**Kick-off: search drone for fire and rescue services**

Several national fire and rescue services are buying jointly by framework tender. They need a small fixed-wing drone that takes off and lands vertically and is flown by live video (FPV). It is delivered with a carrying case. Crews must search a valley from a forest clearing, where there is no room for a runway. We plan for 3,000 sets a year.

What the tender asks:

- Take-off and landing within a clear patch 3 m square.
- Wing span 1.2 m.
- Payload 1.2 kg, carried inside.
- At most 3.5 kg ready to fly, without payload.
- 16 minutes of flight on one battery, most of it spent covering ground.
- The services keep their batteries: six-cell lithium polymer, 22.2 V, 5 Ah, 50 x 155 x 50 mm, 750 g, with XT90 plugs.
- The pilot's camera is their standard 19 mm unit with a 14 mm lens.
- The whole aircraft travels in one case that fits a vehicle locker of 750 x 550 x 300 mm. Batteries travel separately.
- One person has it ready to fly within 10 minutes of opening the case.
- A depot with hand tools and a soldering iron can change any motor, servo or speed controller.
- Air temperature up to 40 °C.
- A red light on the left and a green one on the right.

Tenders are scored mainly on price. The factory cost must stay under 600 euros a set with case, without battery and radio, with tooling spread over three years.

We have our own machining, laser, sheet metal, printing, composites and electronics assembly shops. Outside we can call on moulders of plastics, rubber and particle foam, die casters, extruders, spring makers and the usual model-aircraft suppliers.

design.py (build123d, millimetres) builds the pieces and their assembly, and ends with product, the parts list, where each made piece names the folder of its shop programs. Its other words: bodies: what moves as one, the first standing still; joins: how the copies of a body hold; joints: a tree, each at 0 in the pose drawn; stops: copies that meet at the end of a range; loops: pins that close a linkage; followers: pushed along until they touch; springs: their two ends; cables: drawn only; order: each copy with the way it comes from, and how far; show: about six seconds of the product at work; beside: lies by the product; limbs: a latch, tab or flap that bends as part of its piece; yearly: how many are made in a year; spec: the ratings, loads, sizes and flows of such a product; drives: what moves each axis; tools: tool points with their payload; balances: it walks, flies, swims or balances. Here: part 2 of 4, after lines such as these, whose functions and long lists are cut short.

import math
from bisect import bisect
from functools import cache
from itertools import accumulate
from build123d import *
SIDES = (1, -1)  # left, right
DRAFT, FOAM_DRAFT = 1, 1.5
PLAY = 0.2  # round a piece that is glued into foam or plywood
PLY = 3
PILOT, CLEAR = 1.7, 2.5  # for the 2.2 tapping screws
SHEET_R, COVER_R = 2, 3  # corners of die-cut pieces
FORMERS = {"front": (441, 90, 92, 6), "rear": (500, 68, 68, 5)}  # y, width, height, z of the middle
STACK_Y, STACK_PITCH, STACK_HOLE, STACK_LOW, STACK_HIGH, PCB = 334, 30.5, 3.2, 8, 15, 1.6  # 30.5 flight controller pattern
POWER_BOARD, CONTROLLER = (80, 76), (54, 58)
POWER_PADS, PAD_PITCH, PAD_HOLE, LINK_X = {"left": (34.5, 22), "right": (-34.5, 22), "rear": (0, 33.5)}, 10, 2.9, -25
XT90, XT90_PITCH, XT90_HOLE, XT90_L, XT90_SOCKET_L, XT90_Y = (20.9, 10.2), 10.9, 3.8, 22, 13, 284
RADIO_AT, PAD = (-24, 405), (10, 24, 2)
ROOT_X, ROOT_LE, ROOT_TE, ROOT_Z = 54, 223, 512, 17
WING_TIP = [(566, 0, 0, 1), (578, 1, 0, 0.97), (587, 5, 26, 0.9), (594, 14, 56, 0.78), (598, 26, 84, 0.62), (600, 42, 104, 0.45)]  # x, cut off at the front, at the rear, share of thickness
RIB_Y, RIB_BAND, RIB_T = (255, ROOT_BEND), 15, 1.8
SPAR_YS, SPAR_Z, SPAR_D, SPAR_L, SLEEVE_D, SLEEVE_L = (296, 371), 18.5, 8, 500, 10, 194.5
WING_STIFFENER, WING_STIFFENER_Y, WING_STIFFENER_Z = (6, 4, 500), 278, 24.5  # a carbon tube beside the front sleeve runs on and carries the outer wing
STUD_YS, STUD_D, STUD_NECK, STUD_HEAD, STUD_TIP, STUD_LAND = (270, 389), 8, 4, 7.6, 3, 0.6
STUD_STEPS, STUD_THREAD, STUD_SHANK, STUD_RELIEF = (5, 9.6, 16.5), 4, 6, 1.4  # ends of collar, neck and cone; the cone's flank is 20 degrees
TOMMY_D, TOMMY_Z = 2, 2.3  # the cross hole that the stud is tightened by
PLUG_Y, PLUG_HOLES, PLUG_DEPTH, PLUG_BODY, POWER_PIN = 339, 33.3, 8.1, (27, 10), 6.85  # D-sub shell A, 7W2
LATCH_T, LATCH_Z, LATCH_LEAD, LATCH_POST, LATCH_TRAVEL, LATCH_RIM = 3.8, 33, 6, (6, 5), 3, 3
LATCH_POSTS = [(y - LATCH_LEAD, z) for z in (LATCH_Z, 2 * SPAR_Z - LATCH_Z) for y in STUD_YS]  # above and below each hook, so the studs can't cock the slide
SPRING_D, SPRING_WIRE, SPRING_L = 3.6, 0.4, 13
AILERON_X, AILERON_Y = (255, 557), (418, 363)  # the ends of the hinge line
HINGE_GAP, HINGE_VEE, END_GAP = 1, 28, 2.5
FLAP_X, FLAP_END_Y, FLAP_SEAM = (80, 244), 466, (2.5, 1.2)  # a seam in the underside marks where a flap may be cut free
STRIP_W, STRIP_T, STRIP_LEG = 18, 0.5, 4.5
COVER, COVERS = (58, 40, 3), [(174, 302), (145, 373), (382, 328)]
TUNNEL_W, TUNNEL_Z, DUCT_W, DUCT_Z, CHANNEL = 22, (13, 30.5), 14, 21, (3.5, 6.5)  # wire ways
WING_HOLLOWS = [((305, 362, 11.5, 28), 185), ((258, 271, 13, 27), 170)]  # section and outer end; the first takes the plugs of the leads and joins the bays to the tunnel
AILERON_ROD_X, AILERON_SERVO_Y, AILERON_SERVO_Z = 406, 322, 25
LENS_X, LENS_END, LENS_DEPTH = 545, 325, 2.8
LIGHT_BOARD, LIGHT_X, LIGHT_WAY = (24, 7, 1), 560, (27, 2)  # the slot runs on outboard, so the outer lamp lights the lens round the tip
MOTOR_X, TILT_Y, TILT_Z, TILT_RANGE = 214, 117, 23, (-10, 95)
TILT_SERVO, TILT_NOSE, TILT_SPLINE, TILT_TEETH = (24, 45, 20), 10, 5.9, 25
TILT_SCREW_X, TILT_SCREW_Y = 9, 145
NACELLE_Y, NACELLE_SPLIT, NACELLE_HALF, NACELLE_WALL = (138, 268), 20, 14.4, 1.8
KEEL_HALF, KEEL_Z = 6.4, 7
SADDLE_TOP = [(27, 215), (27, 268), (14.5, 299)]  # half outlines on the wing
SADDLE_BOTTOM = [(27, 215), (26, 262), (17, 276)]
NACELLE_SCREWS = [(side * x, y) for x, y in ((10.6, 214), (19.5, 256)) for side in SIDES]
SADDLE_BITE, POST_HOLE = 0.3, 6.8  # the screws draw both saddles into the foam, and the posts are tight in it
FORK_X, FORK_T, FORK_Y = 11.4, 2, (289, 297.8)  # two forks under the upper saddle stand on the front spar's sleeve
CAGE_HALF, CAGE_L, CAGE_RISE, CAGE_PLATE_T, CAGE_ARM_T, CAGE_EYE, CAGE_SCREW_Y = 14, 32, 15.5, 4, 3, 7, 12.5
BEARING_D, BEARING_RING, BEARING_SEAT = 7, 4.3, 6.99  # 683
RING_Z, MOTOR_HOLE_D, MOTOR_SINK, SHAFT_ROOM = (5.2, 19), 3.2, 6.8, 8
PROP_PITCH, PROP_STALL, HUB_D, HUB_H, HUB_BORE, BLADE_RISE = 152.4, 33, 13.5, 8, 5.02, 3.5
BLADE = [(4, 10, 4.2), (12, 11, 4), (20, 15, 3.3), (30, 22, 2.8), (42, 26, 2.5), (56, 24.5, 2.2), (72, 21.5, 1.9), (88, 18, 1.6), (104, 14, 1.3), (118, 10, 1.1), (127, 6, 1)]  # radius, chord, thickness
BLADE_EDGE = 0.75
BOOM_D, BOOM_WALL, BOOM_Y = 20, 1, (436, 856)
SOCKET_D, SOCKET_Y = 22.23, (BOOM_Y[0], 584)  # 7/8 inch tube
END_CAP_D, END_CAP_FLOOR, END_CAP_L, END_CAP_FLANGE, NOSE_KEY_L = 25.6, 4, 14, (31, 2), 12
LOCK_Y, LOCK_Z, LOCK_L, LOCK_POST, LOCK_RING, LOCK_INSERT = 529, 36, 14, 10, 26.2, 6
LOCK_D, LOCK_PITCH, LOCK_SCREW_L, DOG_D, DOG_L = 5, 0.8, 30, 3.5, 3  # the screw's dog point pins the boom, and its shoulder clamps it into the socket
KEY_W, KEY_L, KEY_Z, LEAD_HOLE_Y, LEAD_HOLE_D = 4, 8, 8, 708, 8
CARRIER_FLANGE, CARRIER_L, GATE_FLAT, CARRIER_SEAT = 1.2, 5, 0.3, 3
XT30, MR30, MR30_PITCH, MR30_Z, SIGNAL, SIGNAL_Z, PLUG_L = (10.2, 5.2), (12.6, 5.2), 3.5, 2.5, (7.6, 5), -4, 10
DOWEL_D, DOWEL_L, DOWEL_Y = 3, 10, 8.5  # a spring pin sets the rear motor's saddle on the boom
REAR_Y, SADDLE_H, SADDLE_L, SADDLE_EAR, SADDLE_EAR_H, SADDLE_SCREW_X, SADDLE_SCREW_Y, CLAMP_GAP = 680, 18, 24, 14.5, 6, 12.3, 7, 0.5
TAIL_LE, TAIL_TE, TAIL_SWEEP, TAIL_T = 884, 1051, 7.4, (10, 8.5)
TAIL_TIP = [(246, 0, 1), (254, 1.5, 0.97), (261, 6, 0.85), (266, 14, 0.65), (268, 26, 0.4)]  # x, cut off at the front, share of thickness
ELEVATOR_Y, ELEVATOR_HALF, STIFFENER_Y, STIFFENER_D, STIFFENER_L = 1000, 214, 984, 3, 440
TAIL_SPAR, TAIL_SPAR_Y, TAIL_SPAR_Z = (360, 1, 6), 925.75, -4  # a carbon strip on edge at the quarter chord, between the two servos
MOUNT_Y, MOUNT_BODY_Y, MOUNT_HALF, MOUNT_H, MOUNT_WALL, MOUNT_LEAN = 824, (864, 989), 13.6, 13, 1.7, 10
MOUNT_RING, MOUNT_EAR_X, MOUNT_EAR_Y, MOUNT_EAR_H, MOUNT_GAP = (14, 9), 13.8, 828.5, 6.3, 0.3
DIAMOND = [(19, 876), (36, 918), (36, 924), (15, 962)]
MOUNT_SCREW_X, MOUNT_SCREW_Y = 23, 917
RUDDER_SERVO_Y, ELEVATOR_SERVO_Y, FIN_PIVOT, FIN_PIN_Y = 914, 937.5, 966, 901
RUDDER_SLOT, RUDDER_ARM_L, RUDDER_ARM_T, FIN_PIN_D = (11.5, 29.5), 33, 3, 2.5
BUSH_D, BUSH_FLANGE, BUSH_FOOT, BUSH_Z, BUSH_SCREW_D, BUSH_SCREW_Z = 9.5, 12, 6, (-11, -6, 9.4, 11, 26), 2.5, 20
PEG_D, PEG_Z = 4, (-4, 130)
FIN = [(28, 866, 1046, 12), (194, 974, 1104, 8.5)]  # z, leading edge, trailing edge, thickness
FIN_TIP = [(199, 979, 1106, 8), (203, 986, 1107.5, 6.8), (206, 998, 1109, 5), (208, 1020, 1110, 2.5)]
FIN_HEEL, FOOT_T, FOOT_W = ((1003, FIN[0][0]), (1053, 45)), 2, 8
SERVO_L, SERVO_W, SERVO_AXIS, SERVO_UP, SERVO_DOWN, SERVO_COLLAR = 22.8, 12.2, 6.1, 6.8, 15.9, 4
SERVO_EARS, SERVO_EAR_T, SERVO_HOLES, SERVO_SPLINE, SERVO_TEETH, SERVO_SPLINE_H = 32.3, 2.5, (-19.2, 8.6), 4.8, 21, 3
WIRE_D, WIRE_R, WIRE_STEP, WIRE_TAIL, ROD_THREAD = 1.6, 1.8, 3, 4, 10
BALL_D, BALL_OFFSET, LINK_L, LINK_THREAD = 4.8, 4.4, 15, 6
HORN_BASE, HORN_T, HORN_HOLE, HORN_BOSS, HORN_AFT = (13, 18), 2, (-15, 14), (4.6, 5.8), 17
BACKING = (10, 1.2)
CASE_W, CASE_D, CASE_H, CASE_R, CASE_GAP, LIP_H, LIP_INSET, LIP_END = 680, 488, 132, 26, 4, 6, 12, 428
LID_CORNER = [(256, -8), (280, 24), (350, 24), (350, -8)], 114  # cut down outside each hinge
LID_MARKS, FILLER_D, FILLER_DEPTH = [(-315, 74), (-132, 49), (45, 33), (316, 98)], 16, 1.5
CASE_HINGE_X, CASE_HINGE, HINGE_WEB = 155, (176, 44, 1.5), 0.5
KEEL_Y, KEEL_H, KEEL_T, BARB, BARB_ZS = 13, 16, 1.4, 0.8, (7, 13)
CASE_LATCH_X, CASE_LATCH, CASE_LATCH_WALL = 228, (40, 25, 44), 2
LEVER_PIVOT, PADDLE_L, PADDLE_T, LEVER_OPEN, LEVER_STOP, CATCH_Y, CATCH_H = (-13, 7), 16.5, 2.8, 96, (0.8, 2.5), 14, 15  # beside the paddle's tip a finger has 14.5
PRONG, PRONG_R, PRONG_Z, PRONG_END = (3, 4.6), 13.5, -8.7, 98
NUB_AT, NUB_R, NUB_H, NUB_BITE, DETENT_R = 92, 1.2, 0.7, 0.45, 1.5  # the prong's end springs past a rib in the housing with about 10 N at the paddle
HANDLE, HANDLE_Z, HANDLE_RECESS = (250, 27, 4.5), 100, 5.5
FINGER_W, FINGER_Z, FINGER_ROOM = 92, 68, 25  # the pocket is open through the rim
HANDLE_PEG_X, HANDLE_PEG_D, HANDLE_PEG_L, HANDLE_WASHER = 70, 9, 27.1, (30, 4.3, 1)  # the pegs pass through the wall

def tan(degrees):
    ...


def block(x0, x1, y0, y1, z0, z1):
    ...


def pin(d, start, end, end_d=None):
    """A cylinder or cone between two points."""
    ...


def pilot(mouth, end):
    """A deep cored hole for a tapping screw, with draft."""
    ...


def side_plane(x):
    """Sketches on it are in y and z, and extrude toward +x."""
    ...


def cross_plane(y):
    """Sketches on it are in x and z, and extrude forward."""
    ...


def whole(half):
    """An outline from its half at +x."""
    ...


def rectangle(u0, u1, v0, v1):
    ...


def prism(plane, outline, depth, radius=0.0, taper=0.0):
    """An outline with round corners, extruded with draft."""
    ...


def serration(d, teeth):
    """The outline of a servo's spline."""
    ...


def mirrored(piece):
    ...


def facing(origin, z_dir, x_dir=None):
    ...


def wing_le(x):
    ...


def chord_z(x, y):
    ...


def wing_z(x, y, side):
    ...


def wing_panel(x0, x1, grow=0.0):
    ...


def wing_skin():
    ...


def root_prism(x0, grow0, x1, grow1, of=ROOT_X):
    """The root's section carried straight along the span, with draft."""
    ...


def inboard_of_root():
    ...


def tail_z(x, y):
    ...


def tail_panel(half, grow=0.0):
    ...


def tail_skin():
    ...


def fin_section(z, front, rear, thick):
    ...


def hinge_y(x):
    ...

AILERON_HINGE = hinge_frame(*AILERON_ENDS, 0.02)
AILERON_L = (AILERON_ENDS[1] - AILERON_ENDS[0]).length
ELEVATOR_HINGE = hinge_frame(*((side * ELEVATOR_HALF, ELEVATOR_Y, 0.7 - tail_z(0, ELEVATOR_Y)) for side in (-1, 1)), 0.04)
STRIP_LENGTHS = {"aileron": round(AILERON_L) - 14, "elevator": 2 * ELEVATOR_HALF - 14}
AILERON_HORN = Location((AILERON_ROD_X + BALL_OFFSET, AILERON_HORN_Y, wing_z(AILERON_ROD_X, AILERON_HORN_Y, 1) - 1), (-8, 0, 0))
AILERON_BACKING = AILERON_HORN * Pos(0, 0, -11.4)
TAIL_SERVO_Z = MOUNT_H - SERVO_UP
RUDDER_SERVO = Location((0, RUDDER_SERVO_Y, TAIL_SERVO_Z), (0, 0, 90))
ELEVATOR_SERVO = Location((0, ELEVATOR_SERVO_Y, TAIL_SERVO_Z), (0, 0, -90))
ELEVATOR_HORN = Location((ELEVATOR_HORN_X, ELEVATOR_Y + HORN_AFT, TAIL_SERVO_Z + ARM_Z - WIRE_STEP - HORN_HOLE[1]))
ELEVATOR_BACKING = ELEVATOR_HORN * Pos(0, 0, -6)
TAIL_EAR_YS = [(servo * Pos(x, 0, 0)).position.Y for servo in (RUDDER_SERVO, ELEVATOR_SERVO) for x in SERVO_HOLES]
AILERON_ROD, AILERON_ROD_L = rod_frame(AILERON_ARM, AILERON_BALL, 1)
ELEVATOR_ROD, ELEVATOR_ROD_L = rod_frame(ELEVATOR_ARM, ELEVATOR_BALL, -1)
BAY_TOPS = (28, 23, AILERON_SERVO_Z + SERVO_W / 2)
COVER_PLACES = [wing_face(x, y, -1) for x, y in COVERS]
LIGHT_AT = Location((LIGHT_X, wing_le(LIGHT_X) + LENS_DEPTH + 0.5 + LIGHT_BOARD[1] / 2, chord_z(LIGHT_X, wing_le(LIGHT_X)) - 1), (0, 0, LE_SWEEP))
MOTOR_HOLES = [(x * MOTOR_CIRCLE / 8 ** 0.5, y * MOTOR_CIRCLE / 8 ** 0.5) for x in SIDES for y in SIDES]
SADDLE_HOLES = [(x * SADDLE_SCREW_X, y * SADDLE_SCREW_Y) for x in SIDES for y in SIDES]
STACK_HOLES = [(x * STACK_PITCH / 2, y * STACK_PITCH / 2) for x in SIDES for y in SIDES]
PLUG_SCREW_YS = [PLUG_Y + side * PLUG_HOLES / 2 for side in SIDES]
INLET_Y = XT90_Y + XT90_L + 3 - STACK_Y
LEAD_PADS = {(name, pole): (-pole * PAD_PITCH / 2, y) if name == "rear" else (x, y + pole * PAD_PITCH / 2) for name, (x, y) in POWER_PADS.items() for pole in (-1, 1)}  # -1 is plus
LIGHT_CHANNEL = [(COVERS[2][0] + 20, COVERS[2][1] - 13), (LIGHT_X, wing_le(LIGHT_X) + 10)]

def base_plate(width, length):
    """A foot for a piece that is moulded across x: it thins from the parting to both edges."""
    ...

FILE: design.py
def make_wing_latch():
    """A sprung bar whose two hooks lie beside the necks of the wing's studs. Their cones push it aside; to let go, a finger pushes its tab forward."""
    length, height = LATCH_POST
    (front, _), (rear, _), *_ = LATCH_POSTS
    rooms = [SPRING_L, *[LATCH_TRAVEL + 0.05] * 3]  # behind each post; the first holds the spring
    with BuildPart() as latch:
        with BuildSketch(side_plane(0)):
            Polygon(*rectangle(front, rear, LATCH_Z - 3.5, LATCH_Z + 3.5), align=None)
            Polygon((342, LATCH_Z), (352, LATCH_Z), (350, LATCH_Z + 17), (345, LATCH_Z + 17), align=None)
            for y in STUD_YS:
                Polygon(*rectangle(y - 10, y - STUD_NECK / 2 - 0.1, 2 * SPAR_Z - LATCH_Z, LATCH_Z), align=None)
            for grow, mode in ((LATCH_RIM, Mode.ADD), (0, Mode.SUBTRACT)):
                for (y, z), room in zip(LATCH_POSTS, rooms):
                    Polygon(*rectangle(y - length / 2 - 0.05 - grow, y + length / 2 + room + grow, z - height / 2 - 0.15 - grow, z + height / 2 + 0.15 + grow), align=None, mode=mode)
        extrude(amount=LATCH_T / 2, both=True)
        seat = front + length / 2 + SPRING_L
        add(pin(2.4, (0, seat, LATCH_Z), (0, seat - 8, LATCH_Z)))  # the spring's guide
    return latch.part


def tube(outside, inside, length):
    with BuildPart() as stock:
        with BuildSketch():
            Circle(outside / 2)
            Circle(inside / 2, mode=Mode.SUBTRACT)
        extrude(amount=length)
    return stock.part


def make_latch_spring():
    """A coil spring, drawn as the room that it takes when fitted."""
    return tube(SPRING_D, SPRING_D - 2 * SPRING_WIRE, SPRING_L)


def nose_key_slot():
    """In the underside of the socket and of the boom, for the end cap's key."""
    with BuildPart() as slot:
        with BuildSketch(Plane.XY.offset(-KEY_Z)), Locations((0, BOOM_Y[0])):
            SlotOverall(2 * (NOSE_KEY_L + KEY_W / 2), KEY_W, rotation=90)
        extrude(amount=-BOOM_D)
    return slot.part


def make_boom_socket():
    with BuildPart() as socket:
        with BuildSketch(cross_plane(SOCKET_Y[1])):
            Circle(SOCKET_D / 2)
            Circle(SOCKET_D / 2 - 1, mode=Mode.SUBTRACT)
        extrude(amount=SOCKET_Y[1] - SOCKET_Y[0])
        with Locations((0, LOCK_Y, SOCKET_D / 2)):
            Hole(LOCK_D / 2 + 0.1, 4)
        add(nose_key_slot(), mode=Mode.SUBTRACT)
    return socket.part


def plug_windows(play):
    """For the power and the signal plug, in a carrier's x and y."""
    with BuildSketch() as windows:
        for (width, height), radius, z in ((MR30, 2, MR30_Z), (SIGNAL, 0.5, SIGNAL_Z)):
            with Locations((0, z)):
                RectangleRounded(width + play, height + play, radius)
    return windows.sketch


END_CAP_SEAT = FORMERS["front"][0] + PLY - BOOM_Y[0]


def make_socket_cap():
    """Closes the socket and stops the boom; the floor's face is z = 0, its y is up. Its flange bears on the front former, and its key turns the boom right before the plugs meet."""
    outside, inside, (flange, thick), half = END_CAP_D / 2, SOCKET_D / 2 + 0.03, END_CAP_FLANGE, KEY_W / 2 - 0.08
    with BuildPart() as cap:
        add(turned([(0, -END_CAP_FLOOR), (outside - 0.12, -END_CAP_FLOOR), (outside, END_CAP_SEAT), (flange / 2, END_CAP_SEAT), (flange / 2, END_CAP_SEAT + thick), (outside, END_CAP_SEAT + thick),
                    (outside - 0.05, END_CAP_L), (inside + 0.14, END_CAP_L), (inside, 0), (0, 0)]))
        stations = ((0, half, BOOM_D / 2 - BOOM_WALL + 0.1), (NOSE_KEY_L - 3, half - 0.09, BOOM_D / 2 - BOOM_WALL + 0.19), (NOSE_KEY_L, 0.6, BOOM_D / 2 - BOOM_WALL + 0.25))
        add(Solid.make_loft([Wire.make_polygon([(x, y, z) for x, y in rectangle(-wide, wide, -inside - 0.5, -reach)]) for z, wide, reach in stations], ruled=True))
        extrude(plug_windows(2 * PLAY), amount=-END_CAP_FLOOR, mode=Mode.SUBTRACT)  # the plugs are bedded in elastic glue, and follow the boom
    return cap.part


def make_lock_collar():
    """A ring round the socket, so the screw's force closes on the tube and not on the glue."""
    outside, inside, end = LOCK_RING / 2, SOCKET_D / 2 + 0.03, LOCK_L / 2
    with BuildPart() as collar:
        with BuildSketch():
            Polygon((outside - 0.1, -end), (outside, 0), (outside - 0.1, end), (0, end), (0, -end), align=None)
        revolve(axis=Axis.Y)
        add(pin(LOCK_POST + 0.8, (0, 0, 5), (0, 0, LOCK_Z), LOCK_POST))
        for side in SIDES:
            add(pin(2 * inside, (0, 0, 0), (0, side * end, 0), 2 * inside + 0.14), mode=Mode.SUBTRACT)
        add(lock_bore(), mode=Mode.SUBTRACT)
    return collar.part


def lock_bore():
    seat = LOCK_Z - LOCK_INSERT
    return pin(LOCK_D + 0.2, (0, 0, 9), (0, 0, seat), LOCK_D + 0.6) + pin(LOCK_D + 1, (0, 0, seat), (0, 0, LOCK_Z + 20))  # for an M5 insert


# ---------------------------------------------------------------- wing

def surface_space(hinge, length, x0, x1, gap):
    """The room of a control surface behind its hinge line: with gap 1 what the wing gives up, with -1 the surface itself."""
    lean = tan(HINGE_VEE / 2)
    wedge = prism(side_plane(-30), [(-gap * HINGE_GAP / 2, -8), (-gap * HINGE_GAP / 2, 0), (-gap * (HINGE_GAP / 2 + 30 * lean), 30), (110, 30), (110, -8)], length + 60)
    return (hinge * wedge) & block(x0 - gap * END_GAP / 2, x1 + gap * END_GAP / 2, 0, 1200, -50, 80)


def vee(z, into=0.0):
    """A point of the vee's rear face, or that far behind it."""
    return HINGE_GAP / 2 + z * tan(HINGE_VEE / 2) + into, z


def strip_bed(hinge, length):
    y, z = vee(STRIP_LEG + PLAY, STRIP_T + 0.02)
    return hinge * prism(side_plane(6), whole([(STRIP_W / 2 + 0.3, -5), (STRIP_W / 2 + 0.3, 0), vee(0, STRIP_T + 0.02), (y, z), (y + 0.3, z + 5)]), length - 12)


def horn_seat(horn, backing):
    """Beds for a horn and its backing plate, and the hole between them."""
    (width, length), half = HORN_BASE, BACKING[0] / 2 + PLAY
    return [horn * block(-width / 2 - PLAY, width / 2 + PLAY, -length / 2 - PLAY, length / 2 + PLAY, -0.1, 8), horn * pin(HORN_BOSS[0] + PLAY, (0, 0, 1), (0, 0, -20)),
            backing * block(-half, half, -half, half, -8, 0)]


def rib_outline():
    return [(ROOT_X - 1, RIB_Y[0]), (ROOT_X + RIB_BAND, RIB_Y[0] + 0.5), (ROOT_X + RIB_BAND, RIB_Y[1] - 27), (ROOT_X + RIB_T + 1, RIB_Y[1] - 0.1), (ROOT_X - 1, RIB_Y[1])]


def rib_room(grow=0.0):
    return root_prism(ROOT_X + RIB_T, grow - 1.45, ROOT_X + RIB_BAND + 1, grow - 1.25)


def lens_outline(grow, rise):
    """A band round the tip's leading corner, that far above the chord plane."""
    corner = [(x - LENS_DEPTH * lean - grow, wing_le(x) + front + LENS_DEPTH * (1 - lean) + grow) for (x, front, *_), lean in zip(WING_TIP, (0, 0, 0.25, 0.7, 0.9, 1))]
    start, end = (LENS_X - grow, wing_le(LENS_X) + LENS_DEPTH + grow), (WING_TIP[-1][0] - LENS_DEPTH - 1 - grow, LENS_END + grow)
    inner, outer = ([Vector(x, y, chord_z(x, y) + rise) for x, y in points] for points in ((start, *corner, end), (end, (620, end[1]), (620, 230), (start[0], 230), start)))
    return Wire([Edge.make_spline(inner), *(Edge.make_line(a, b) for a, b in zip(outer, outer[1:]))])


@cache
def lens_space(grow=0.0):
    return Solid.make_loft([lens_outline(grow - abs(rise) * tan(DRAFT), rise) for rise in (-15, 0, 15)], ruled=True)


def wing_cores():
    """The bores for sleeves and stiffener, the hollows and the wire tunnel from the root, and the tunnel from the nacelle."""
    end, (outside, _, length) = ROOT_X + RIB_T + SLEEVE_L, WING_STIFFENER
    spanwise = [pin(SLEEVE_D + 0.1, (20, y, SPAR_Z), (end, y, SPAR_Z)) for y in SPAR_YS]
    spanwise.append(pin(outside + 0.1, *((x, WING_STIFFENER_Y, WING_STIFFENER_Z) for x in (20, ROOT_X + RIB_T + length + 1))))
    spanwise += [prism(side_plane(20), rectangle(*section), outer - 20, 3) for section, outer in WING_HOLLOWS]
    spanwise.append(prism(side_plane(20), rectangle(PLUG_Y - TUNNEL_W / 2, PLUG_Y + TUNNEL_W / 2, *TUNNEL_Z), MOTOR_X + DUCT_W / 2 + 2 - 20, 2))
    return spanwise, prism(cross_plane(PLUG_Y - TUNNEL_W / 2 + 3), rectangle(MOTOR_X - DUCT_W / 2, MOTOR_X + DUCT_W / 2, DUCT_Z, TUNNEL_Z[1] - 0.2), 140, 1)


def flap_seam():
    (inner, outer), (width, depth) = FLAP_X, FLAP_SEAM
    outline = [(inner, hinge_y(inner)), (outer + width, hinge_y(outer + width)), (outer + width, FLAP_END_Y), (outer, FLAP_END_Y), (outer, hinge_y(outer) + width), (inner, hinge_y(inner) + width)]
    return prism(Plane.XY.offset(-5), outline, 5 + chord_z(outer, FLAP_END_Y)) - wing_panel(inner - 5, outer + 10, -depth)


def light_slot():
    half, back = LIGHT_BOARD[0] / 2 + PLAY, LIGHT_BOARD[1] / 2 + 2
    return LIGHT_AT * prism(Plane.XY, [(-half, -100), (LIGHT_WAY[0], -100), LIGHT_WAY, (half, LIGHT_WAY[1]), (half, back), (-half, back)], 3)


def fork_slots():
    """The inner one opens into the front bay."""
    return [block(*sorted(MOTOR_X + side * x for x in (FORK_X - FORK_T / 2 - PLAY, FORK_X + 2.8)), FORK_Y[0] - PLAY, FORK_Y[1] + PLAY, SPAR_Z, 60) for side in SIDES]


@cache
def make_left_wing():
    spanwise, chordwise = wing_cores()
    (width, length, depth), floor = COVER, Plane.XY.offset(-5)
    with BuildPart() as wing:
        add(wing_skin())
        add(inboard_of_root(), mode=Mode.SUBTRACT)
        add(prism(floor, rib_outline(), 60) - rib_room(-0.05), mode=Mode.SUBTRACT)
        for y, half, reach in ((PLUG_Y - 3, 27, RIB_BAND - 1), *((y, 6, 10) for y in STUD_YS)):  # notches under the rib's band
            add(block(ROOT_X, ROOT_X + reach, y - half, y + half, -5, 55), mode=Mode.SUBTRACT)
        add([surface_space(AILERON_HINGE, AILERON_L, *AILERON_X, 1), strip_bed(AILERON_HINGE, AILERON_L), lens_space(0.05), flap_seam()], mode=Mode.SUBTRACT)
        for place, (x, y), top in zip(COVER_PLACES, COVERS, BAY_TOPS):
            add(place * prism(Plane.XY.offset(depth), rectangle(-width / 2 - PLAY, width / 2 + PLAY, -length / 2 - PLAY, length / 2 + PLAY), -8, 3), mode=Mode.SUBTRACT)
            add(prism(Plane.XY.offset(top), rectangle(x - width / 2 + 3, x + width / 2 - 3, y - length / 2 + 2.5, y + length / 2 - 2.5), -35, 3), mode=Mode.SUBTRACT)
        add(prism(Plane.XY.offset(AILERON_SERVO_Z), rectangle(AILERON_ROD_X - 7.5, AILERON_ROD_X + 1.5, AILERON_SERVO_Y - 13, AILERON_SERVO_Y + 13), 30, 2), mode=Mode.SUBTRACT)
        add([*spanwise, chordwise], mode=Mode.SUBTRACT)
        for (x0, y0), (x1, y1) in (((MOTOR_X - 14, PLUG_Y), (COVERS[2][0] - 20, PLUG_Y)), LIGHT_CHANNEL):  # wire channels
            start, end = Vector(x0, y0, wing_z(x0, y0, -1)), Vector(x1, y1, wing_z(x1, y1, -1))
            add(facing(start, end - start, (end - start).cross(Vector(0, 0, 1))) * block(-CHANNEL[0] / 2, CHANNEL[0] / 2, -CHANNEL[1] - 1, CHANNEL[1] + 1, 0, (end - start).length), mode=Mode.SUBTRACT)
        add([light_slot(), block(MOTOR_X - DUCT_W / 2, MOTOR_X + DUCT_W / 2, 200, FORK_Y[0] - 1, DUCT_Z + 2, 60)], mode=Mode.SUBTRACT)  # under the saddle the duct is open
        with Locations(*[(MOTOR_X + x, y, NACELLE_SPLIT) for x, y in NACELLE_SCREWS[2:]]):
            Cylinder(POST_HOLE / 2, 60, mode=Mode.SUBTRACT)
        add(fork_slots(), mode=Mode.SUBTRACT)
    return wing.part


def make_right_wing():
    return mirrored(make_left_wing())


@cache
def make_left_aileron():
    with BuildPart() as aileron:
        add(wing_panel(AILERON_X[0] - 10, WING_TIP[0][0]))
        add(surface_space(AILERON_HINGE, AILERON_L, *AILERON_X, -1), mode=Mode.INTERSECT)
        add([strip_bed(AILERON_HINGE, AILERON_L), *horn_seat(AILERON_HORN, AILERON_BACKING)], mode=Mode.SUBTRACT)
    return aileron.part


def make_right_aileron():
    return mirrored(make_left_aileron())


def flat(width, length, thick, radius):
    with BuildPart() as sheet:
        with BuildSketch():
            RectangleRounded(width, length, radius)
        extrude(amount=thick)
    return sheet.part


def profile_strip(section, length):
    """An extrusion along x; its section is in y and z."""
    with BuildPart() as strip:
        with BuildSketch(side_plane(0)):
            Polygon(*section, align=None)
        extrude(amount=length / 2, both=True)
    return strip.part


# On each side a flange under the skin and a leg up the vee: whichever way the surface is pushed, one of them holds in shear
STRIP_SECTION = whole([(STRIP_W / 2, -STRIP_T), (STRIP_W / 2, 0), vee(0, STRIP_T + 0.02), vee(STRIP_LEG, STRIP_T + 0.02), vee(STRIP_LEG), vee(0)])


def make_aileron_hinge():
    return profile_strip(STRIP_SECTION, STRIP_LENGTHS["aileron"])


def make_elevator_hinge():
    return profile_strip(STRIP_SECTION, STRIP_LENGTHS["elevator"])


def make_bay_cover():
    return flat(*COVER, COVER_R)


def make_foam_pad():
    return flat(*PAD, SHEET_R)


@cache
def make_left_root_rib():
    inner, floor = ROOT_X + RIB_T, ROOT_X + PLUG_DEPTH
    well = lambda wall: rectangle(PLUG_Y - 21 - wall, PLUG_Y + 21 + wall, SPAR_Z - 7.2 - wall, SPAR_Z + 7.2 + wall)
    with BuildPart() as rib:
        add(root_prism(ROOT_X, 0.45, ROOT_X + RIB_BAND + 1, 0.25))
        add(prism(Plane.XY.offset(-5), rib_outline(), 60), mode=Mode.INTERSECT)
        add(rib_room(), mode=Mode.SUBTRACT)
        add(prism(side_plane(ROOT_X + 1), well(RIB_T), PLUG_DEPTH + RIB_T - 1, 3, DRAFT))
        for y in STUD_YS:
            add(pin(9.4, (inner - 0.5, y, SPAR_Z), (ROOT_X + STUD_SHANK + 3, y, SPAR_Z), 9))
            add(pin(STUD_THREAD + 1, (ROOT_X, y, SPAR_Z), (ROOT_X + STUD_SHANK + 1.2, y, SPAR_Z)), mode=Mode.SUBTRACT)  # for an M4 insert
        for y in PLUG_SCREW_YS:
            add(pin(5.2, (floor + 1, y, SPAR_Z), (floor + 5.8, y, SPAR_Z), 5))
        add(prism(side_plane(ROOT_X), well(0), PLUG_DEPTH, 1.5, DRAFT), mode=Mode.SUBTRACT)
        with BuildSketch(side_plane(ROOT_X)):
            with Locations(*[(y, SPAR_Z) for y in SPAR_YS]):
                Circle(SPAR_D / 2 + 0.1)
            with Locations(*[(y, SPAR_Z) for y in PLUG_SCREW_YS]):
                Circle(PILOT / 2)
            with Locations((PLUG_Y, SPAR_Z)):
                RectangleRounded(PLUG_BODY[0] + 0.4, PLUG_BODY[1] + 0.4, 2)
        extrude(amount=RIB_BAND - 1, mode=Mode.SUBTRACT)
    return rib.part


def make_right_root_rib():
    return mirrored(make_left_root_rib())


def turned(profile):
    """A round piece from its half section (radius, z)."""
    with BuildPart() as piece:
        with BuildSketch(Plane.XZ):
            Polygon(*profile, align=None)
        revolve(axis=Axis.Z)
    return piece.part


def make_wing_stud():
    collar, neck, tip = STUD_STEPS
    r, thread = STUD_D / 2 - 0.02, STUD_THREAD / 2
    with BuildPart() as stud:
        add(turned([(0, -STUD_SHANK), (thread - 0.5, -STUD_SHANK), (thread, 0.5 - STUD_SHANK), (thread, -STUD_RELIEF), (thread - 0.5, -STUD_RELIEF), (thread - 0.5, 0), (r, 0), (r, collar - 0.5),
                    (r - 0.5, collar), (STUD_NECK / 2, collar), (STUD_NECK / 2, neck), (STUD_HEAD / 2, neck), (STUD_HEAD / 2, neck + STUD_LAND), (STUD_TIP / 2, tip), (0, tip)]))
        with Locations(facing((r, 0, TOMMY_Z), (1, 0, 0))):
            Hole(TOMMY_D / 2)
    return stud.part


@cache
def make_left_lens():
    with BuildPart() as lens:
        add(wing_skin())
        add(lens_space(), mode=Mode.INTERSECT)
    return lens.part


def make_right_lens():
    return mirrored(make_left_lens())


# ---------------------------------------------------------------- nacelle and rotor

def beam(side, inset, start=NACELLE_Y[0] - 5):
    """The nacelle's upper (1) or lower (-1) half outside, or what lies that far inside it."""
    half, top, bottom = NACELLE_HALF - inset, TILT_Z + TILT_SERVO[2] / 2 + NACELLE_WALL - inset, TILT_Z - TILT_SERVO[2] / 2 - NACELLE_WALL + inset
    split, bevel = NACELLE_SPLIT - side * bool(inset), 1.4 - 0.7 * inset
    if side > 0:
        outline = [(half, split), (half - 0.35, top - bevel), (half - 0.35 - bevel, top)]
    else:
        outline = [(half, split), (half - 0.2, bottom + bevel), (half - 0.2 - bevel, bottom), (KEEL_HALF - inset, bottom), (KEEL_HALF - 0.4 - inset, KEEL_Z + inset)]
    return prism(cross_plane(NACELLE_Y[1] - 5 * inset), [(MOTOR_X + x, z) for x, z in whole(outline)], NACELLE_Y[1] - 5 * inset - start)


def wing_at_nacelle(grow):
    return wing_panel(MOTOR_X - 40, MOTOR_X + 40, grow)


def nacelle_half(side, saddle):
    with BuildPart() as half:
        add(wing_at_nacelle(NACELLE_WALL - SADDLE_BITE))
        add(prism(Plane.XY.offset(NACELLE_SPLIT), [(MOTOR_X + x, y) for x, y in whole(saddle)], side * 25, 3, DRAFT), mode=Mode.INTERSECT)
        add(beam(side, 0))
        add(wing_at_nacelle(-SADDLE_BITE), mode=Mode.SUBTRACT)
        add(beam(side, NACELLE_WALL, 100), mode=Mode.SUBTRACT)
        add(prism(side_plane(100), [(100, NACELLE_SPLIT), (NACELLE_Y[0], NACELLE_SPLIT), (NACELLE_Y[0] + 0.5, NACELLE_SPLIT + side * 20), (100, NACELLE_SPLIT + side * 20)], 200), mode=Mode.SUBTRACT)
        with Locations(*[(MOTOR_X + x * TILT_SCREW_X, TILT_SCREW_Y, TILT_Z + side * (TILT_SERVO[2] / 2 + 1)) for x in SIDES]):
            Cylinder(1.15, 3, mode=Mode.SUBTRACT)
    return half.part


@cache
def make_left_nacelle_top():
    roof = TILT_Z + TILT_SERVO[2] / 2
    with BuildPart() as top:
        add(nacelle_half(1, SADDLE_TOP))
        for x in (-4.5, 4.5):  # two ribs along the back
            add(prism(side_plane(MOTOR_X + x - 0.6), [(152, roof + 1), (155, roof + 3), (wing_le(MOTOR_X) + 6, roof + 3.4), (wing_le(MOTOR_X) + 16, roof + 1)], 1.2))
        for x, y in NACELLE_SCREWS:
            ceiling = roof if y < wing_le(MOTOR_X) else wing_z(MOTOR_X + x, y, 1) - SADDLE_BITE
            add(pin(5, (MOTOR_X + x, y, NACELLE_SPLIT), (MOTOR_X + x, y, ceiling + 0.9), 5.5))
            add(pilot((MOTOR_X + x, y, NACELLE_SPLIT), (MOTOR_X + x, y, ceiling - 1)), mode=Mode.SUBTRACT)
        for x in (MOTOR_X - FORK_X, MOTOR_X + FORK_X):
            root = wing_z(x, SPAR_YS[0], 1) + 0.5
            add(prism(Plane.XY.offset(root), rectangle(x - FORK_T / 2, x + FORK_T / 2, *FORK_Y), NACELLE_SPLIT - root, taper=0.6))
        add(pin(SLEEVE_D + 0.06, (MOTOR_X - 20, SPAR_YS[0], SPAR_Z), (MOTOR_X + 20, SPAR_YS[0], SPAR_Z)), mode=Mode.SUBTRACT)
    return top.part


def nacelle_cups(d, top):
    return [pin(d + 0.5, (MOTOR_X + x, y, 5), (MOTOR_X + x, y, top), d) for x, y in NACELLE_SCREWS]


@cache
def make_left_nacelle_bottom():
    floor = TILT_Z - TILT_SERVO[2] / 2
    with BuildPart() as bottom:
        add(nacelle_half(-1, SADDLE_BOTTOM))
        for x, y in NACELLE_SCREWS:
            foot = floor if y < wing_le(MOTOR_X) else wing_z(MOTOR_X + x, y, -1) + SADDLE_BITE
            add(pin(7.2, (MOTOR_X + x, y, foot - 0.9), (MOTOR_X + x, y, NACELLE_SPLIT), 7))
        add(nacelle_cups(4.6, NACELLE_SPLIT - 1.5), mode=Mode.SUBTRACT)
        with Locations(*[(MOTOR_X + x, y, NACELLE_SPLIT) for x, y in NACELLE_SCREWS]):
            Hole(CLEAR / 2, 3)
        with BuildSketch(Plane.XY.offset(KEEL_Z)), Locations((MOTOR_X, 194)), GridLocations(1, 20, 1, 3):  # cooling slots
            SlotOverall(9, 3, rotation=90)
        extrude(amount=NACELLE_WALL, mode=Mode.SUBTRACT)
    return bottom.part


def make_right_nacelle_top():
    return mirrored(make_left_nacelle_top())


def make_right_nacelle_bottom():
    return mirrored(make_left_nacelle_bottom())


def make_motor_plate():
    with BuildPart() as plate:
        with BuildSketch():
            Rectangle(2 * CAGE_HALF, CAGE_L)
            Circle(SHAFT_ROOM / 2, mode=Mode.SUBTRACT)
        extrude(amount=CAGE_PLATE_T)
        with Locations(*[facing((x, y, 0), (0, 0, -1)) for x, y in MOTOR_HOLES]):  # the motor's 19 mm bolt circle
            CounterSinkHole(MOTOR_HOLE_D / 2, MOTOR_SINK / 2, CAGE_PLATE_T, 90)
        with Locations(*[facing((x * CAGE_HALF, y * CAGE_SCREW_Y, CAGE_PLATE_T / 2), (x, 0, 0)) for x in SIDES for y in SIDES]):
            Hole(1, 7)  # M2
    return plate.part


def cage_arm(eye):
    top = CAGE_RISE + CAGE_PLATE_T
    with BuildPart() as arm:
        with BuildSketch() as outline:
            Polygon(*whole([(CAGE_EYE, 0), (CAGE_EYE, 6), (CAGE_L / 2, CAGE_RISE - 1), (CAGE_L / 2, top)]), align=None)
            fillet(outline.vertices().filter_by_position(Axis.Y, 1, CAGE_RISE), 3)
            Circle(CAGE_EYE)
            with Locations((0, 11.5)):
                SlotOverall(12, 4.5, mode=Mode.SUBTRACT)
            with Locations(*[(side * CAGE_SCREW_Y, top - CAGE_PLATE_T / 2) for side in SIDES]):
                Circle(1.1, mode=Mode.SUBTRACT)
            if eye == "spline":
                Polygon(*serration(TILT_SPLINE, TILT_TEETH), align=None, mode=Mode.SUBTRACT)
            else:
                Circle(BEARING_SEAT / 2, mode=Mode.SUBTRACT)
        extrude(amount=CAGE_ARM_T)
    return arm.part


def make_drive_arm():
    return cage_arm("spline")


def make_idle_arm():
    return cage_arm("bearing")


def blade_line(radius, chord, hand):
    """The camber line of the blade along +x, from the trailing to the leading edge; hand 1 turns anticlockwise."""
    angle = math.radians(min(math.degrees(math.atan(PROP_PITCH / (2 * math.pi * radius))), PROP_STALL, 14 + 1.1 * radius))
    shares = [k / 6 for k in range(7)]
    middle = HUB_H / 2 + BLADE_RISE * min(max(radius - 8, 0) / 30, 1)
    return [Vector(radius, hand * (s - 0.5) * chord * math.cos(angle), middle + (s - 0.5) * chord * math.sin(angle) + 0.12 * chord * s * (1 - s) * (radius > 15)) for s in shares]


def blade_section(radius, chord, thick, hand):
    line = blade_line(radius, chord, hand)
    halves = [Vector(0, 0, (BLADE_EDGE + (thick - BLADE_EDGE) * share) / 2) for share in (0, 0.45, 0.75, 0.95, 1, 0.8, 0)]
    upper, lower = ([point + half * side for point, half in zip(line, halves)] for side in SIDES)
    return Wire([Edge.make_spline(upper, parameters=list(range(7))), Edge.make_line(upper[-1], lower[-1]), Edge.make_spline(lower[::-1], parameters=list(range(7))), Edge.make_line(lower[0], upper[0])])


def propeller(hand):
    blade = Solid.make_loft([blade_section(*row, hand) for row in BLADE])
    with BuildPart() as prop:
        add(turned([(0, 0), (HUB_D / 2 - 0.1, 0), (HUB_D / 2, HUB_H / 2), (HUB_D / 2 - 0.1, HUB_H), (0, HUB_H)]))
        with PolarLocations(0, 2):
            add(blade)
        Hole(HUB_BORE / 2)  # reamed for the M5 motor shaft
    return prop.part


def make_clockwise_propeller():
    return propeller(-1)


def make_anticlockwise_propeller():
    return propeller(1)


# ---------------------------------------------------------------- boom

def make_boom():
    front, rear = BOOM_Y[0] + CARRIER_FLANGE, BOOM_Y[1] - CARRIER_FLANGE
    with BuildPart() as boom:
        with BuildSketch(cross_plane(rear)):
            Circle(BOOM_D / 2)
            Circle(BOOM_D / 2 - BOOM_WALL, mode=Mode.SUBTRACT)
        extrude(amount=rear - front)
        with BuildSketch(Plane.XY.offset(KEY_Z)):
            with Locations((0, LOCK_Y)):
                Circle(DOG_D / 2 + 0.05)
            with Locations((0, REAR_Y + DOWEL_Y)):
                Circle(DOWEL_D / 2 + 0.05)
            with Locations((0, rear)):
                SlotOverall(2 * KEY_L, KEY_W, rotation=90)
            with Locations((0, LEAD_HOLE_Y)):
                Circle(LEAD_HOLE_D / 2)
        extrude(amount=BOOM_D, mode=Mode.SUBTRACT)
        add(nose_key_slot(), mode=Mode.SUBTRACT)
    return boom.part

def make_plug_carrier():
    """Holds the power and signal plugs in an end of the boom, or in the tail mount; its flange's face is z = 0, its y is up."""
    with BuildPart() as carrier:
        with BuildSketch():
            Circle(BOOM_D / 2)
            with GridLocations(1, BOOM_D, 1, 2):  # the keys pass here
                Rectangle(KEY_W + 0.4, 2 * BOOM_WALL + 0.2, mode=Mode.SUBTRACT)
            with Locations((BOOM_D / 2, 0)):  # keeps the gate's stub inside the tube's outline
                Rectangle(2 * GATE_FLAT, BOOM_D, mode=Mode.SUBTRACT)
        extrude(amount=CARRIER_FLANGE)
        add(pin(BOOM_D - 2 * BOOM_WALL - 0.06, (0, 0, CARRIER_FLANGE), (0, 0, CARRIER_L), BOOM_D - 2 * BOOM_WALL - 0.16))
        extrude(plug_windows(0.1), amount=CARRIER_L, mode=Mode.SUBTRACT)
    return carrier.part


SADDLE_SECTION = [(SADDLE_EAR, CLAMP_GAP), (SADDLE_EAR, SADDLE_EAR_H), (11, SADDLE_EAR_H), (11, SADDLE_H)]
CAP_EAR, CAP_WALL = 3, 1.6


def saddle_sections():
    """The two extrusions of the rear motor's clamp, in x and z."""
    with BuildSketch() as saddle:
        Polygon(*whole(SADDLE_SECTION), align=None)
        Circle(BOOM_D / 2, mode=Mode.SUBTRACT)
    with BuildSketch() as cap:
        Circle(BOOM_D / 2 + CAP_WALL)
        Rectangle(2 * SADDLE_EAR, 2 * (CLAMP_GAP + CAP_EAR))
        Circle(BOOM_D / 2, mode=Mode.SUBTRACT)
        with Locations((0, -CLAMP_GAP)):
            Rectangle(50, 30, align=(Align.CENTER, Align.MIN), mode=Mode.SUBTRACT)
    return saddle.sketch, cap.sketch


SADDLE_SEAT = SADDLE_H - 4  # where the motor screws' heads bear


def make_motor_saddle():
    with BuildPart() as saddle:
        extrude(Plane.XZ * saddle_sections()[0], amount=SADDLE_L / 2, both=True)
        with Locations(*[facing((x, y, 0), (0, 0, -1)) for x, y in MOTOR_HOLES]):
            CounterBoreHole(MOTOR_HOLE_D / 2, 3, SADDLE_SEAT, SADDLE_H)
        with Locations(*[(x, y, SADDLE_H) for x, y in SADDLE_HOLES]):
            Hole(1, SADDLE_H)  # M2
        with Locations((0, 0, SADDLE_H)):
            Hole(SHAFT_ROOM / 2, 12)  # under the shaft's end
        with Locations((0, DOWEL_Y, SADDLE_H)):
            Hole(DOWEL_D / 2, 12)
    return saddle.part


def make_saddle_cap():
    with BuildPart() as cap:
        extrude(Plane.XZ * saddle_sections()[1], amount=SADDLE_L / 2, both=True)
        with Locations(*[facing((x, y, -15), (0, 0, -1)) for x, y in SADDLE_HOLES]):
            CounterBoreHole(1.1, 2, 15 - CLAMP_GAP - CAP_EAR, 15)
    return cap.part


# ---------------------------------------------------------------- tail

def make_tailplane():
    with BuildPart() as tail:
        add(tail_skin())
        add([surface_space(ELEVATOR_HINGE, 2 * ELEVATOR_HALF, -ELEVATOR_HALF, ELEVATOR_HALF, 1), strip_bed(ELEVATOR_HINGE, 2 * ELEVATOR_HALF)], mode=Mode.SUBTRACT)
        with BuildSketch():  # room for the servos, the bush and the mount's posts
            Polygon(*rectangle(-9, 9, TAIL_LE - 5, FIN_PIVOT), align=None)
            with Locations((0, FIN_PIVOT)):
                Circle(9)
            with Locations(*[(side * MOUNT_SCREW_X, MOUNT_SCREW_Y) for side in SIDES]):
                Circle(4.2)
        extrude(amount=10, both=True, mode=Mode.SUBTRACT)
        add(block(-STIFFENER_L / 2 - 1, STIFFENER_L / 2 + 1, STIFFENER_Y - STIFFENER_D / 2 - 0.03, STIFFENER_Y + STIFFENER_D / 2 + 0.03, -10, STIFFENER_D / 2 - 2), mode=Mode.SUBTRACT)
        length, thick, height = TAIL_SPAR
        add(block(-length / 2 - 1, length / 2 + 1, TAIL_SPAR_Y - thick / 2 - 0.05, TAIL_SPAR_Y + thick / 2 + 0.05, -10, TAIL_SPAR_Z + height), mode=Mode.SUBTRACT)
    return tail.part


def make_elevator():
    with BuildPart() as elevator:
        add(tail_panel(TAIL_TIP[0][0]))
        add(surface_space(ELEVATOR_HINGE, 2 * ELEVATOR_HALF, -ELEVATOR_HALF, ELEVATOR_HALF, -1), mode=Mode.INTERSECT)
        add([strip_bed(ELEVATOR_HINGE, 2 * ELEVATOR_HALF), *horn_seat(ELEVATOR_HORN, ELEVATOR_BACKING)], mode=Mode.SUBTRACT)
    return elevator.part


def mount_body(side, inset):
    """The hump of the tail mount's upper (1) or lower (-1) shell, or what lies that far inside it."""
    front, rear = MOUNT_BODY_Y
    with BuildPart() as body:
        with BuildSketch(), Locations((0, (front + rear) / 2 - 6)):
            SlotOverall(rear - front + 12 - 2 * inset, 2 * (MOUNT_HALF - inset), rotation=90)
        extrude(amount=side * (MOUNT_H - inset), taper=MOUNT_LEAN)
        fillet(body.edges().group_by(Axis.Z)[-1 if side > 0 else 0], 4.5 - inset)
        add(pin(BOOM_D + 0.1 + 2 * (2.1 - inset * 2.1 / MOUNT_WALL), (0, MOUNT_Y - 30 * bool(inset), 0), (0, front + 8, 0)))
    return body.part


def carrier_seat(side):
    """A half ring behind the plug carrier's flange, which stops the boom."""
    front = BOOM_Y[1] + CARRIER_FLANGE + 0.12
    with BuildPart() as seat:
        add(prism(Plane.XY.offset(side * BOOM_D), rectangle(-15, 15, front - 0.2, front + CARRIER_SEAT + 0.2), -side * BOOM_D, taper=0.6))
        add(mount_body(side, MOUNT_WALL / 3), mode=Mode.INTERSECT)
        add(pin(BOOM_D - 2 * BOOM_WALL + 0.05, (0, front - 1, 0), (0, front + 5, 0)), mode=Mode.SUBTRACT)
    return seat.part


def mount_shell(side):
    radius, length = MOUNT_RING
    with BuildPart() as shell:
        add(tail_panel(50, 1.4))
        add(prism(Plane.XY, whole(DIAMOND), side * 12, 2, DRAFT), mode=Mode.INTERSECT)
        add(mount_body(side, 0))
        add(pin(2 * radius, (0, MOUNT_Y, 0), (0, MOUNT_Y + length, 0)))
        for x in SIDES:
            add(pin(7, (x * MOUNT_EAR_X, MOUNT_EAR_Y, 0), (x * MOUNT_EAR_X, MOUNT_EAR_Y, side * MOUNT_EAR_H), 6.8))
        add(tail_panel(50, 0.05), mode=Mode.SUBTRACT)
        add(mount_body(side, MOUNT_WALL), mode=Mode.SUBTRACT)
        add(carrier_seat(side))
        split(bisect_by=Plane.XY, keep=Keep.TOP if side > 0 else Keep.BOTTOM)
        add(block(-30, 30, MOUNT_Y - 1, BOOM_Y[1] - 2, -MOUNT_GAP, MOUNT_GAP), mode=Mode.SUBTRACT)  # the clamp's slit
    return shell.part


def make_tail_mount_top():
    ceiling, skin = MOUNT_H - MOUNT_WALL, tail_z(MOUNT_SCREW_X, MOUNT_SCREW_Y)
    with BuildPart() as top:
        add(mount_shell(1))
        with Locations((0, BOOM_Y[1] - KEY_L / 2, BOOM_D / 2)):  # the key for the boom's slot
            Box(KEY_W - 0.2, KEY_L - 2, 1.9)
        for x in SIDES:
            add(pin(5, (x * MOUNT_SCREW_X, MOUNT_SCREW_Y, -2), (x * MOUNT_SCREW_X, MOUNT_SCREW_Y, skin + 0.7), 5.3))
            add(pin(PILOT, (x * MOUNT_SCREW_X, MOUNT_SCREW_Y, -2), (x * MOUNT_SCREW_X, MOUNT_SCREW_Y, skin)), mode=Mode.SUBTRACT)
            add(pin(2.8, (x * MOUNT_EAR_X, MOUNT_EAR_Y, 0), (x * MOUNT_EAR_X, MOUNT_EAR_Y, MOUNT_EAR_H)), mode=Mode.SUBTRACT)
            add(pin(3.5, (x * MOUNT_EAR_X, MOUNT_EAR_Y, MOUNT_EAR_H - 4), (x * MOUNT_EAR_X, MOUNT_EAR_Y, 12)), mode=Mode.SUBTRACT)  # for an M2.5 insert, which its screw draws onto the shoulder
        with BuildSketch(Plane.XY.offset(ceiling - 1)):
            for servo in (RUDDER_SERVO, ELEVATOR_SERVO):
                with Locations((0, (servo * Pos(SERVO_AXIS - SERVO_L / 2, 0)).position.Y)):
                    Rectangle(SERVO_W + 0.4, SERVO_L + 0.4)
            with Locations((0, FIN_PIVOT)):
                Circle(BUSH_D / 2 + 0.1)
        extrude(amount=5, mode=Mode.SUBTRACT)
    return top.part


def mount_cups(d, top):
    return [pin(d + 0.3, (x * MOUNT_SCREW_X, MOUNT_SCREW_Y, -12), (x * MOUNT_SCREW_X, MOUNT_SCREW_Y, top), d) for x in SIDES]


def make_tail_mount_bottom():
    floor, skin = MOUNT_WALL - MOUNT_H, tail_z(MOUNT_SCREW_X, MOUNT_SCREW_Y)
    with BuildPart() as bottom:
        add(mount_shell(-1))
        for y in TAIL_EAR_YS:  # posts under the servos' ears
            add(pin(4.7, (0, y, floor - 0.5), (0, y, TAIL_SERVO_Z), 4.35))
        add(pin(BUSH_FOOT + 3.8, (0, FIN_PIVOT, floor - 0.5), (0, FIN_PIVOT, BUSH_Z[1] - 0.1), BUSH_FOOT + 3.6))
        add(pin(BUSH_FOOT + 0.2, (0, FIN_PIVOT, floor), (0, FIN_PIVOT, 0)), mode=Mode.SUBTRACT)
        for y in TAIL_EAR_YS:
            add(pilot((0, y, TAIL_SERVO_Z), (0, y, TAIL_SERVO_Z - 7.6)), mode=Mode.SUBTRACT)
        for x in SIDES:
            add(pin(7.8, (x * MOUNT_SCREW_X, MOUNT_SCREW_Y, -skin - 0.7), (x * MOUNT_SCREW_X, MOUNT_SCREW_Y, -2), 7.6))
            add(pin(CLEAR, (x * MOUNT_SCREW_X, MOUNT_SCREW_Y, -8), (x * MOUNT_SCREW_X, MOUNT_SCREW_Y, 0)), mode=Mode.SUBTRACT)
            add(pin(2.8, (x * MOUNT_EAR_X, MOUNT_EAR_Y, -8), (x * MOUNT_EAR_X, MOUNT_EAR_Y, 0)), mode=Mode.SUBTRACT)
            add(pin(5.3, (x * MOUNT_EAR_X, MOUNT_EAR_Y, -16), (x * MOUNT_EAR_X, MOUNT_EAR_Y, -4), 5), mode=Mode.SUBTRACT)
        add(mount_cups(4.6, -3.5), mode=Mode.SUBTRACT)
    return bottom.part


def make_fin():
    (heel_y, heel_z), (toe_y, toe_z) = FIN_HEEL
    with BuildPart() as fin:
        add(Solid.make_loft([fin_section(*row) for row in FIN], ruled=True))
        add(Solid.make_loft([fin_section(*row) for row in (FIN[-1], *FIN_TIP)]))
        add(prism(side_plane(-20), [(heel_y, heel_z), (toe_y + 10, toe_z + 3.5), (toe_y + 10, 0), (heel_y, 0)], 40), mode=Mode.SUBTRACT)  # clears the raised elevator
        add(fin_cores(), mode=Mode.SUBTRACT)
    return fin.part


def fin_cores():
    return [pin(PEG_D + 0.1, (0, FIN_PIVOT, 0), (0, FIN_PIVOT, PEG_Z[1])), pin(5.4, (0, FIN_PIN_Y, 0), (0, FIN_PIN_Y, FIN[0][0] + 7))]


def make_fin_foot():
    """Ties the drive pin to the peg under the fin's root."""
    root = FIN[0][0]
    with BuildPart() as foot:
        with BuildSketch(Plane.XY.offset(root)), Locations((0, (FIN_PIN_Y + FIN_PIVOT) / 2)):
            SlotCenterToCenter(FIN_PIVOT - FIN_PIN_Y + 6, FOOT_W, rotation=90)
        extrude(amount=-FOOT_T)
        add(pin(5.3, (0, FIN_PIN_Y, root), (0, FIN_PIN_Y, root + 6.5), 5))
        with Locations((0, FIN_PIN_Y, root + 7)):
            Hole(FIN_PIN_D / 2 + 0.03, 12)
        with Locations((0, FIN_PIVOT, root)):
            Hole(PEG_D / 2 + 0.03, FOOT_T)
    return foot.part


def make_fin_bush():
    bottom, foot, flange, neck, top = BUSH_Z
    with BuildPart() as bush:
        add(turned([(0, bottom), (BUSH_FOOT / 2 - 0.3, bottom), (BUSH_FOOT / 2, bottom + 0.3), (BUSH_FOOT / 2, foot), (BUSH_D / 2, foot), (BUSH_D / 2, flange), (BUSH_FLANGE / 2, flange),
                    (BUSH_FLANGE / 2, neck), (BUSH_D / 2, neck), (BUSH_D / 2, top - 0.4), (BUSH_D / 2 - 0.4, top), (0, top)]))
        Hole(PEG_D / 2 + 0.025)
        with Locations(facing((0, BUSH_D / 2, BUSH_SCREW_Z), (0, 1, 0))):
            Hole(BUSH_SCREW_D / 2, BUSH_D / 2)  # M2.5
    return bush.part


def make_rudder_arm():
    """Along +x from the servo's spline; the fin's pin runs in its slot."""
    near, far = RUDDER_SLOT
    with BuildPart() as arm:
        with BuildSketch() as outline:
            Polygon((-5.5, -3), (-2, -4.8), (5, -4.8), (9, -3.8), (RUDDER_ARM_L - 2.5, -3.8), (RUDDER_ARM_L + 1, 0), (RUDDER_ARM_L - 2.5, 3.8), (9, 3.8), (5, 4.8), (-2, 4.8), (-5.5, 3), align=None)
            fillet(outline.vertices(), 2)
            with Locations(((near + far) / 2, 0)):
                SlotCenterToCenter(far - near, FIN_PIN_D + 0.1, mode=Mode.SUBTRACT)
            Polygon(*serration(SERVO_SPLINE, SERVO_TEETH), align=None, mode=Mode.SUBTRACT)
        extrude(amount=RUDDER_ARM_T)
    return arm.part


# ---------------------------------------------------------------- links to the surfaces

def make_control_horn():
    (y, z), (boss, depth) = HORN_HOLE, HORN_BOSS
    with BuildPart() as horn:
        add(base_plate(*HORN_BASE))
        with BuildSketch(side_plane(0)):
            Polygon((-7, 1), (7, 1), (y + 2, z + 2.2), (y - 2, z - 2.2), align=None)
            with Locations((y, z)):
                Circle(3)
                Circle(1.05, mode=Mode.SUBTRACT)
        extrude(amount=HORN_T / 2, both=True)
        add(pin(boss, (0, 0, 0.5), (0, 0, -depth)))
        add(pin(PILOT, (0, 0, 1), (0, 0, -depth)), mode=Mode.SUBTRACT)
    return horn.part


def make_backing_plate():
    with BuildPart() as plate:
        with BuildSketch():
            RectangleRounded(BACKING[0], BACKING[0], 1)
            Circle(CLEAR / 2, mode=Mode.SUBTRACT)
        extrude(amount=-BACKING[1])
    return plate.part


def rod_end(reach):
    return round(reach - LINK_L + LINK_THREAD, 1)


def pushrod(reach):
    """Wire with a Z bend for the servo's arm, and an M1.6 thread for the ball link."""
    with BuildPart() as rod:
        with BuildLine() as path:
            FilletPolyline((-WIRE_TAIL, 0, -WIRE_STEP), (0, 0, -WIRE_STEP), (0, 0, WIRE_STEP), (rod_end(reach), 0, WIRE_STEP), radius=WIRE_R)
        with BuildSketch(Plane((-WIRE_TAIL, 0, -WIRE_STEP), z_dir=(1, 0, 0))):
            Circle(WIRE_D / 2)
        sweep(path=path.line)
    return rod.part


def make_aileron_rod():
    return pushrod(AILERON_ROD_L)


def make_elevator_rod():
    return pushrod(ELEVATOR_ROD_L)


# ---------------------------------------------------------------- boards

def board(width, length, *drillings):
    with BuildPart() as pcb:
        with BuildSketch():
            RectangleRounded(width, length, 3)
            for d, places in ((STACK_HOLE, STACK_HOLES), *drillings):
                with Locations(*places):
                    Circle(d / 2, mode=Mode.SUBTRACT)
        extrude(amount=PCB)
    return pcb.part


def make_power_board():
    return board(*POWER_BOARD, (PAD_HOLE, LEAD_PADS.values()), (XT90_HOLE, [(side * XT90_PITCH / 2, INLET_Y) for side in SIDES]))


def make_flight_controller():
    return board(*CONTROLLER)


def make_light_board():
    return flat(*LIGHT_BOARD, 1)


# ---------------------------------------------------------------- case

def case_half(rim, pockets, blocks, wells=()):
    with BuildPart() as half:
        with BuildSketch(Plane.XY.offset(CASE_H)), Locations((0, CASE_D / 2)):
            RectangleRounded(CASE_W, CASE_D, CASE_R)
        extrude(amount=-CASE_H, taper=DRAFT)
        fillet(half.edges().group_by(Axis.Z)[0], 12)
        fillet(half.edges().group_by(Axis.Z)[-1], 3)
        rim()
        for outline, floor in pockets:
            add(prism(Plane.XY.offset(CASE_H + 2 * LIP_H), outline, floor - CASE_H - 2 * LIP_H, 4, DRAFT), mode=Mode.SUBTRACT)
        for outline, top in blocks:
            add(prism(Plane.XY.offset(10), outline, top - 10, 5, DRAFT))
        for outline, floor in wells:
            add(prism(Plane.XY.offset(CASE_H), outline, floor - CASE_H, 4, DRAFT), mode=Mode.SUBTRACT)
    return half.part


def filler_marks(places, face):
    """face gives the height of the foam at y."""
    return [pin(FILLER_D, (x, y, face(y) - FILLER_DEPTH), (x, y, CASE_H + 2 * LIP_H)) for x, y in places]


def lid_corners():
    outline, floor = LID_CORNER
    corner = prism(Plane.XY.offset(CASE_H + 1), outline, floor - CASE_H - 1, 3, DRAFT)
    return [corner, mirrored(corner)]


def lip(grow):
    """The raised rim that keys the halves together, stopping short of the hinges; drawn for the base."""
    half = CASE_W / 2 - LIP_INSET + grow
    return prism(Plane.XY.offset(CASE_H - 1), rectangle(-half, half, LIP_INSET - grow, LIP_END + grow), LIP_H + 1 + grow, CASE_R - LIP_INSET, 10)


CASE_HINGE_AT = [Location((side * CASE_HINGE_X, CASE_D + CASE_GAP / 2, CASE_H)) for side in SIDES]
LID_AT = Location((0, CASE_D + CASE_GAP, 0))
SHUT = Location((0, CASE_D + CASE_GAP / 2, CASE_H)) * Rot(180, 0, 0) * Pos(0, -CASE_D - CASE_GAP / 2, -CASE_H)  # swaps the open lid and the shut one
LATCH_HANDS = (1, -1)  # each paddle is hinged on its outer side
CASE_LATCH_AT = [Location((-hand * CASE_LATCH_X, 0, CASE_H)) for hand in LATCH_HANDS]
HOUSING_AT = [CASE_LATCH_AT[0], CASE_LATCH_AT[1] * Location((0, 0, -CASE_LATCH[2]), (0, 180, 0))]
LEVER_AT = [place * Pos(hand * LEVER_PIVOT[0], LEVER_PIVOT[1], 0) for place, hand in zip(CASE_LATCH_AT, LATCH_HANDS)]
CATCH_X = LEVER_PIVOT[0] + math.sqrt((PRONG_R + NUB_H / 2) ** 2 - (CATCH_Y - LEVER_PIVOT[1]) ** 2)
CATCH_AT = [SHUT * place * Pos(hand * CATCH_X, CATCH_Y, 0) for place, hand in zip(CASE_LATCH_AT, LATCH_HANDS)]
HANDLE_AT = facing((0, HANDLE_RECESS, HANDLE_Z), (0, -1, 0), (1, 0, 0))


def hinge_beds():
    length, width, thick = CASE_HINGE
    beds = [block(-length / 2 - PLAY, length / 2 + PLAY, -width / 2 - PLAY, width / 2 + PLAY, -thick, 10)]
    beds += [block(-length / 2 - PLAY, length / 2 + PLAY, side * KEEL_Y - 0.6, side * KEEL_Y + 0.6, -thick - KEEL_H, 0) for side in SIDES]
    return [place * bed for place in CASE_HINGE_AT for bed in beds]


def case_front_cuts():
    """The handle's recess, the finger pocket and the peg holes, formed by a slide."""
    length, width, _ = HANDLE
    back, top = HANDLE_RECESS + FINGER_ROOM, CASE_H + LIP_H + 1
    with BuildPart() as cuts:
        with BuildSketch(Plane(HANDLE_AT)):
            SlotOverall(length + 4, width + 3)
        extrude(amount=HANDLE_RECESS + 5)
        add(prism(side_plane(-FINGER_W / 2), [(-5, FINGER_Z), (back, FINGER_Z), (back, HANDLE_Z + width / 2 + 2), (LIP_INSET - 3, top), (-5, top)], FINGER_W, 3))
        for side in SIDES:
            add(HANDLE_AT * pin(HANDLE_PEG_D - 0.8, (side * HANDLE_PEG_X, 0, 1), (side * HANDLE_PEG_X, 0, -HANDLE_PEG_L - 2)))
    return cuts.part
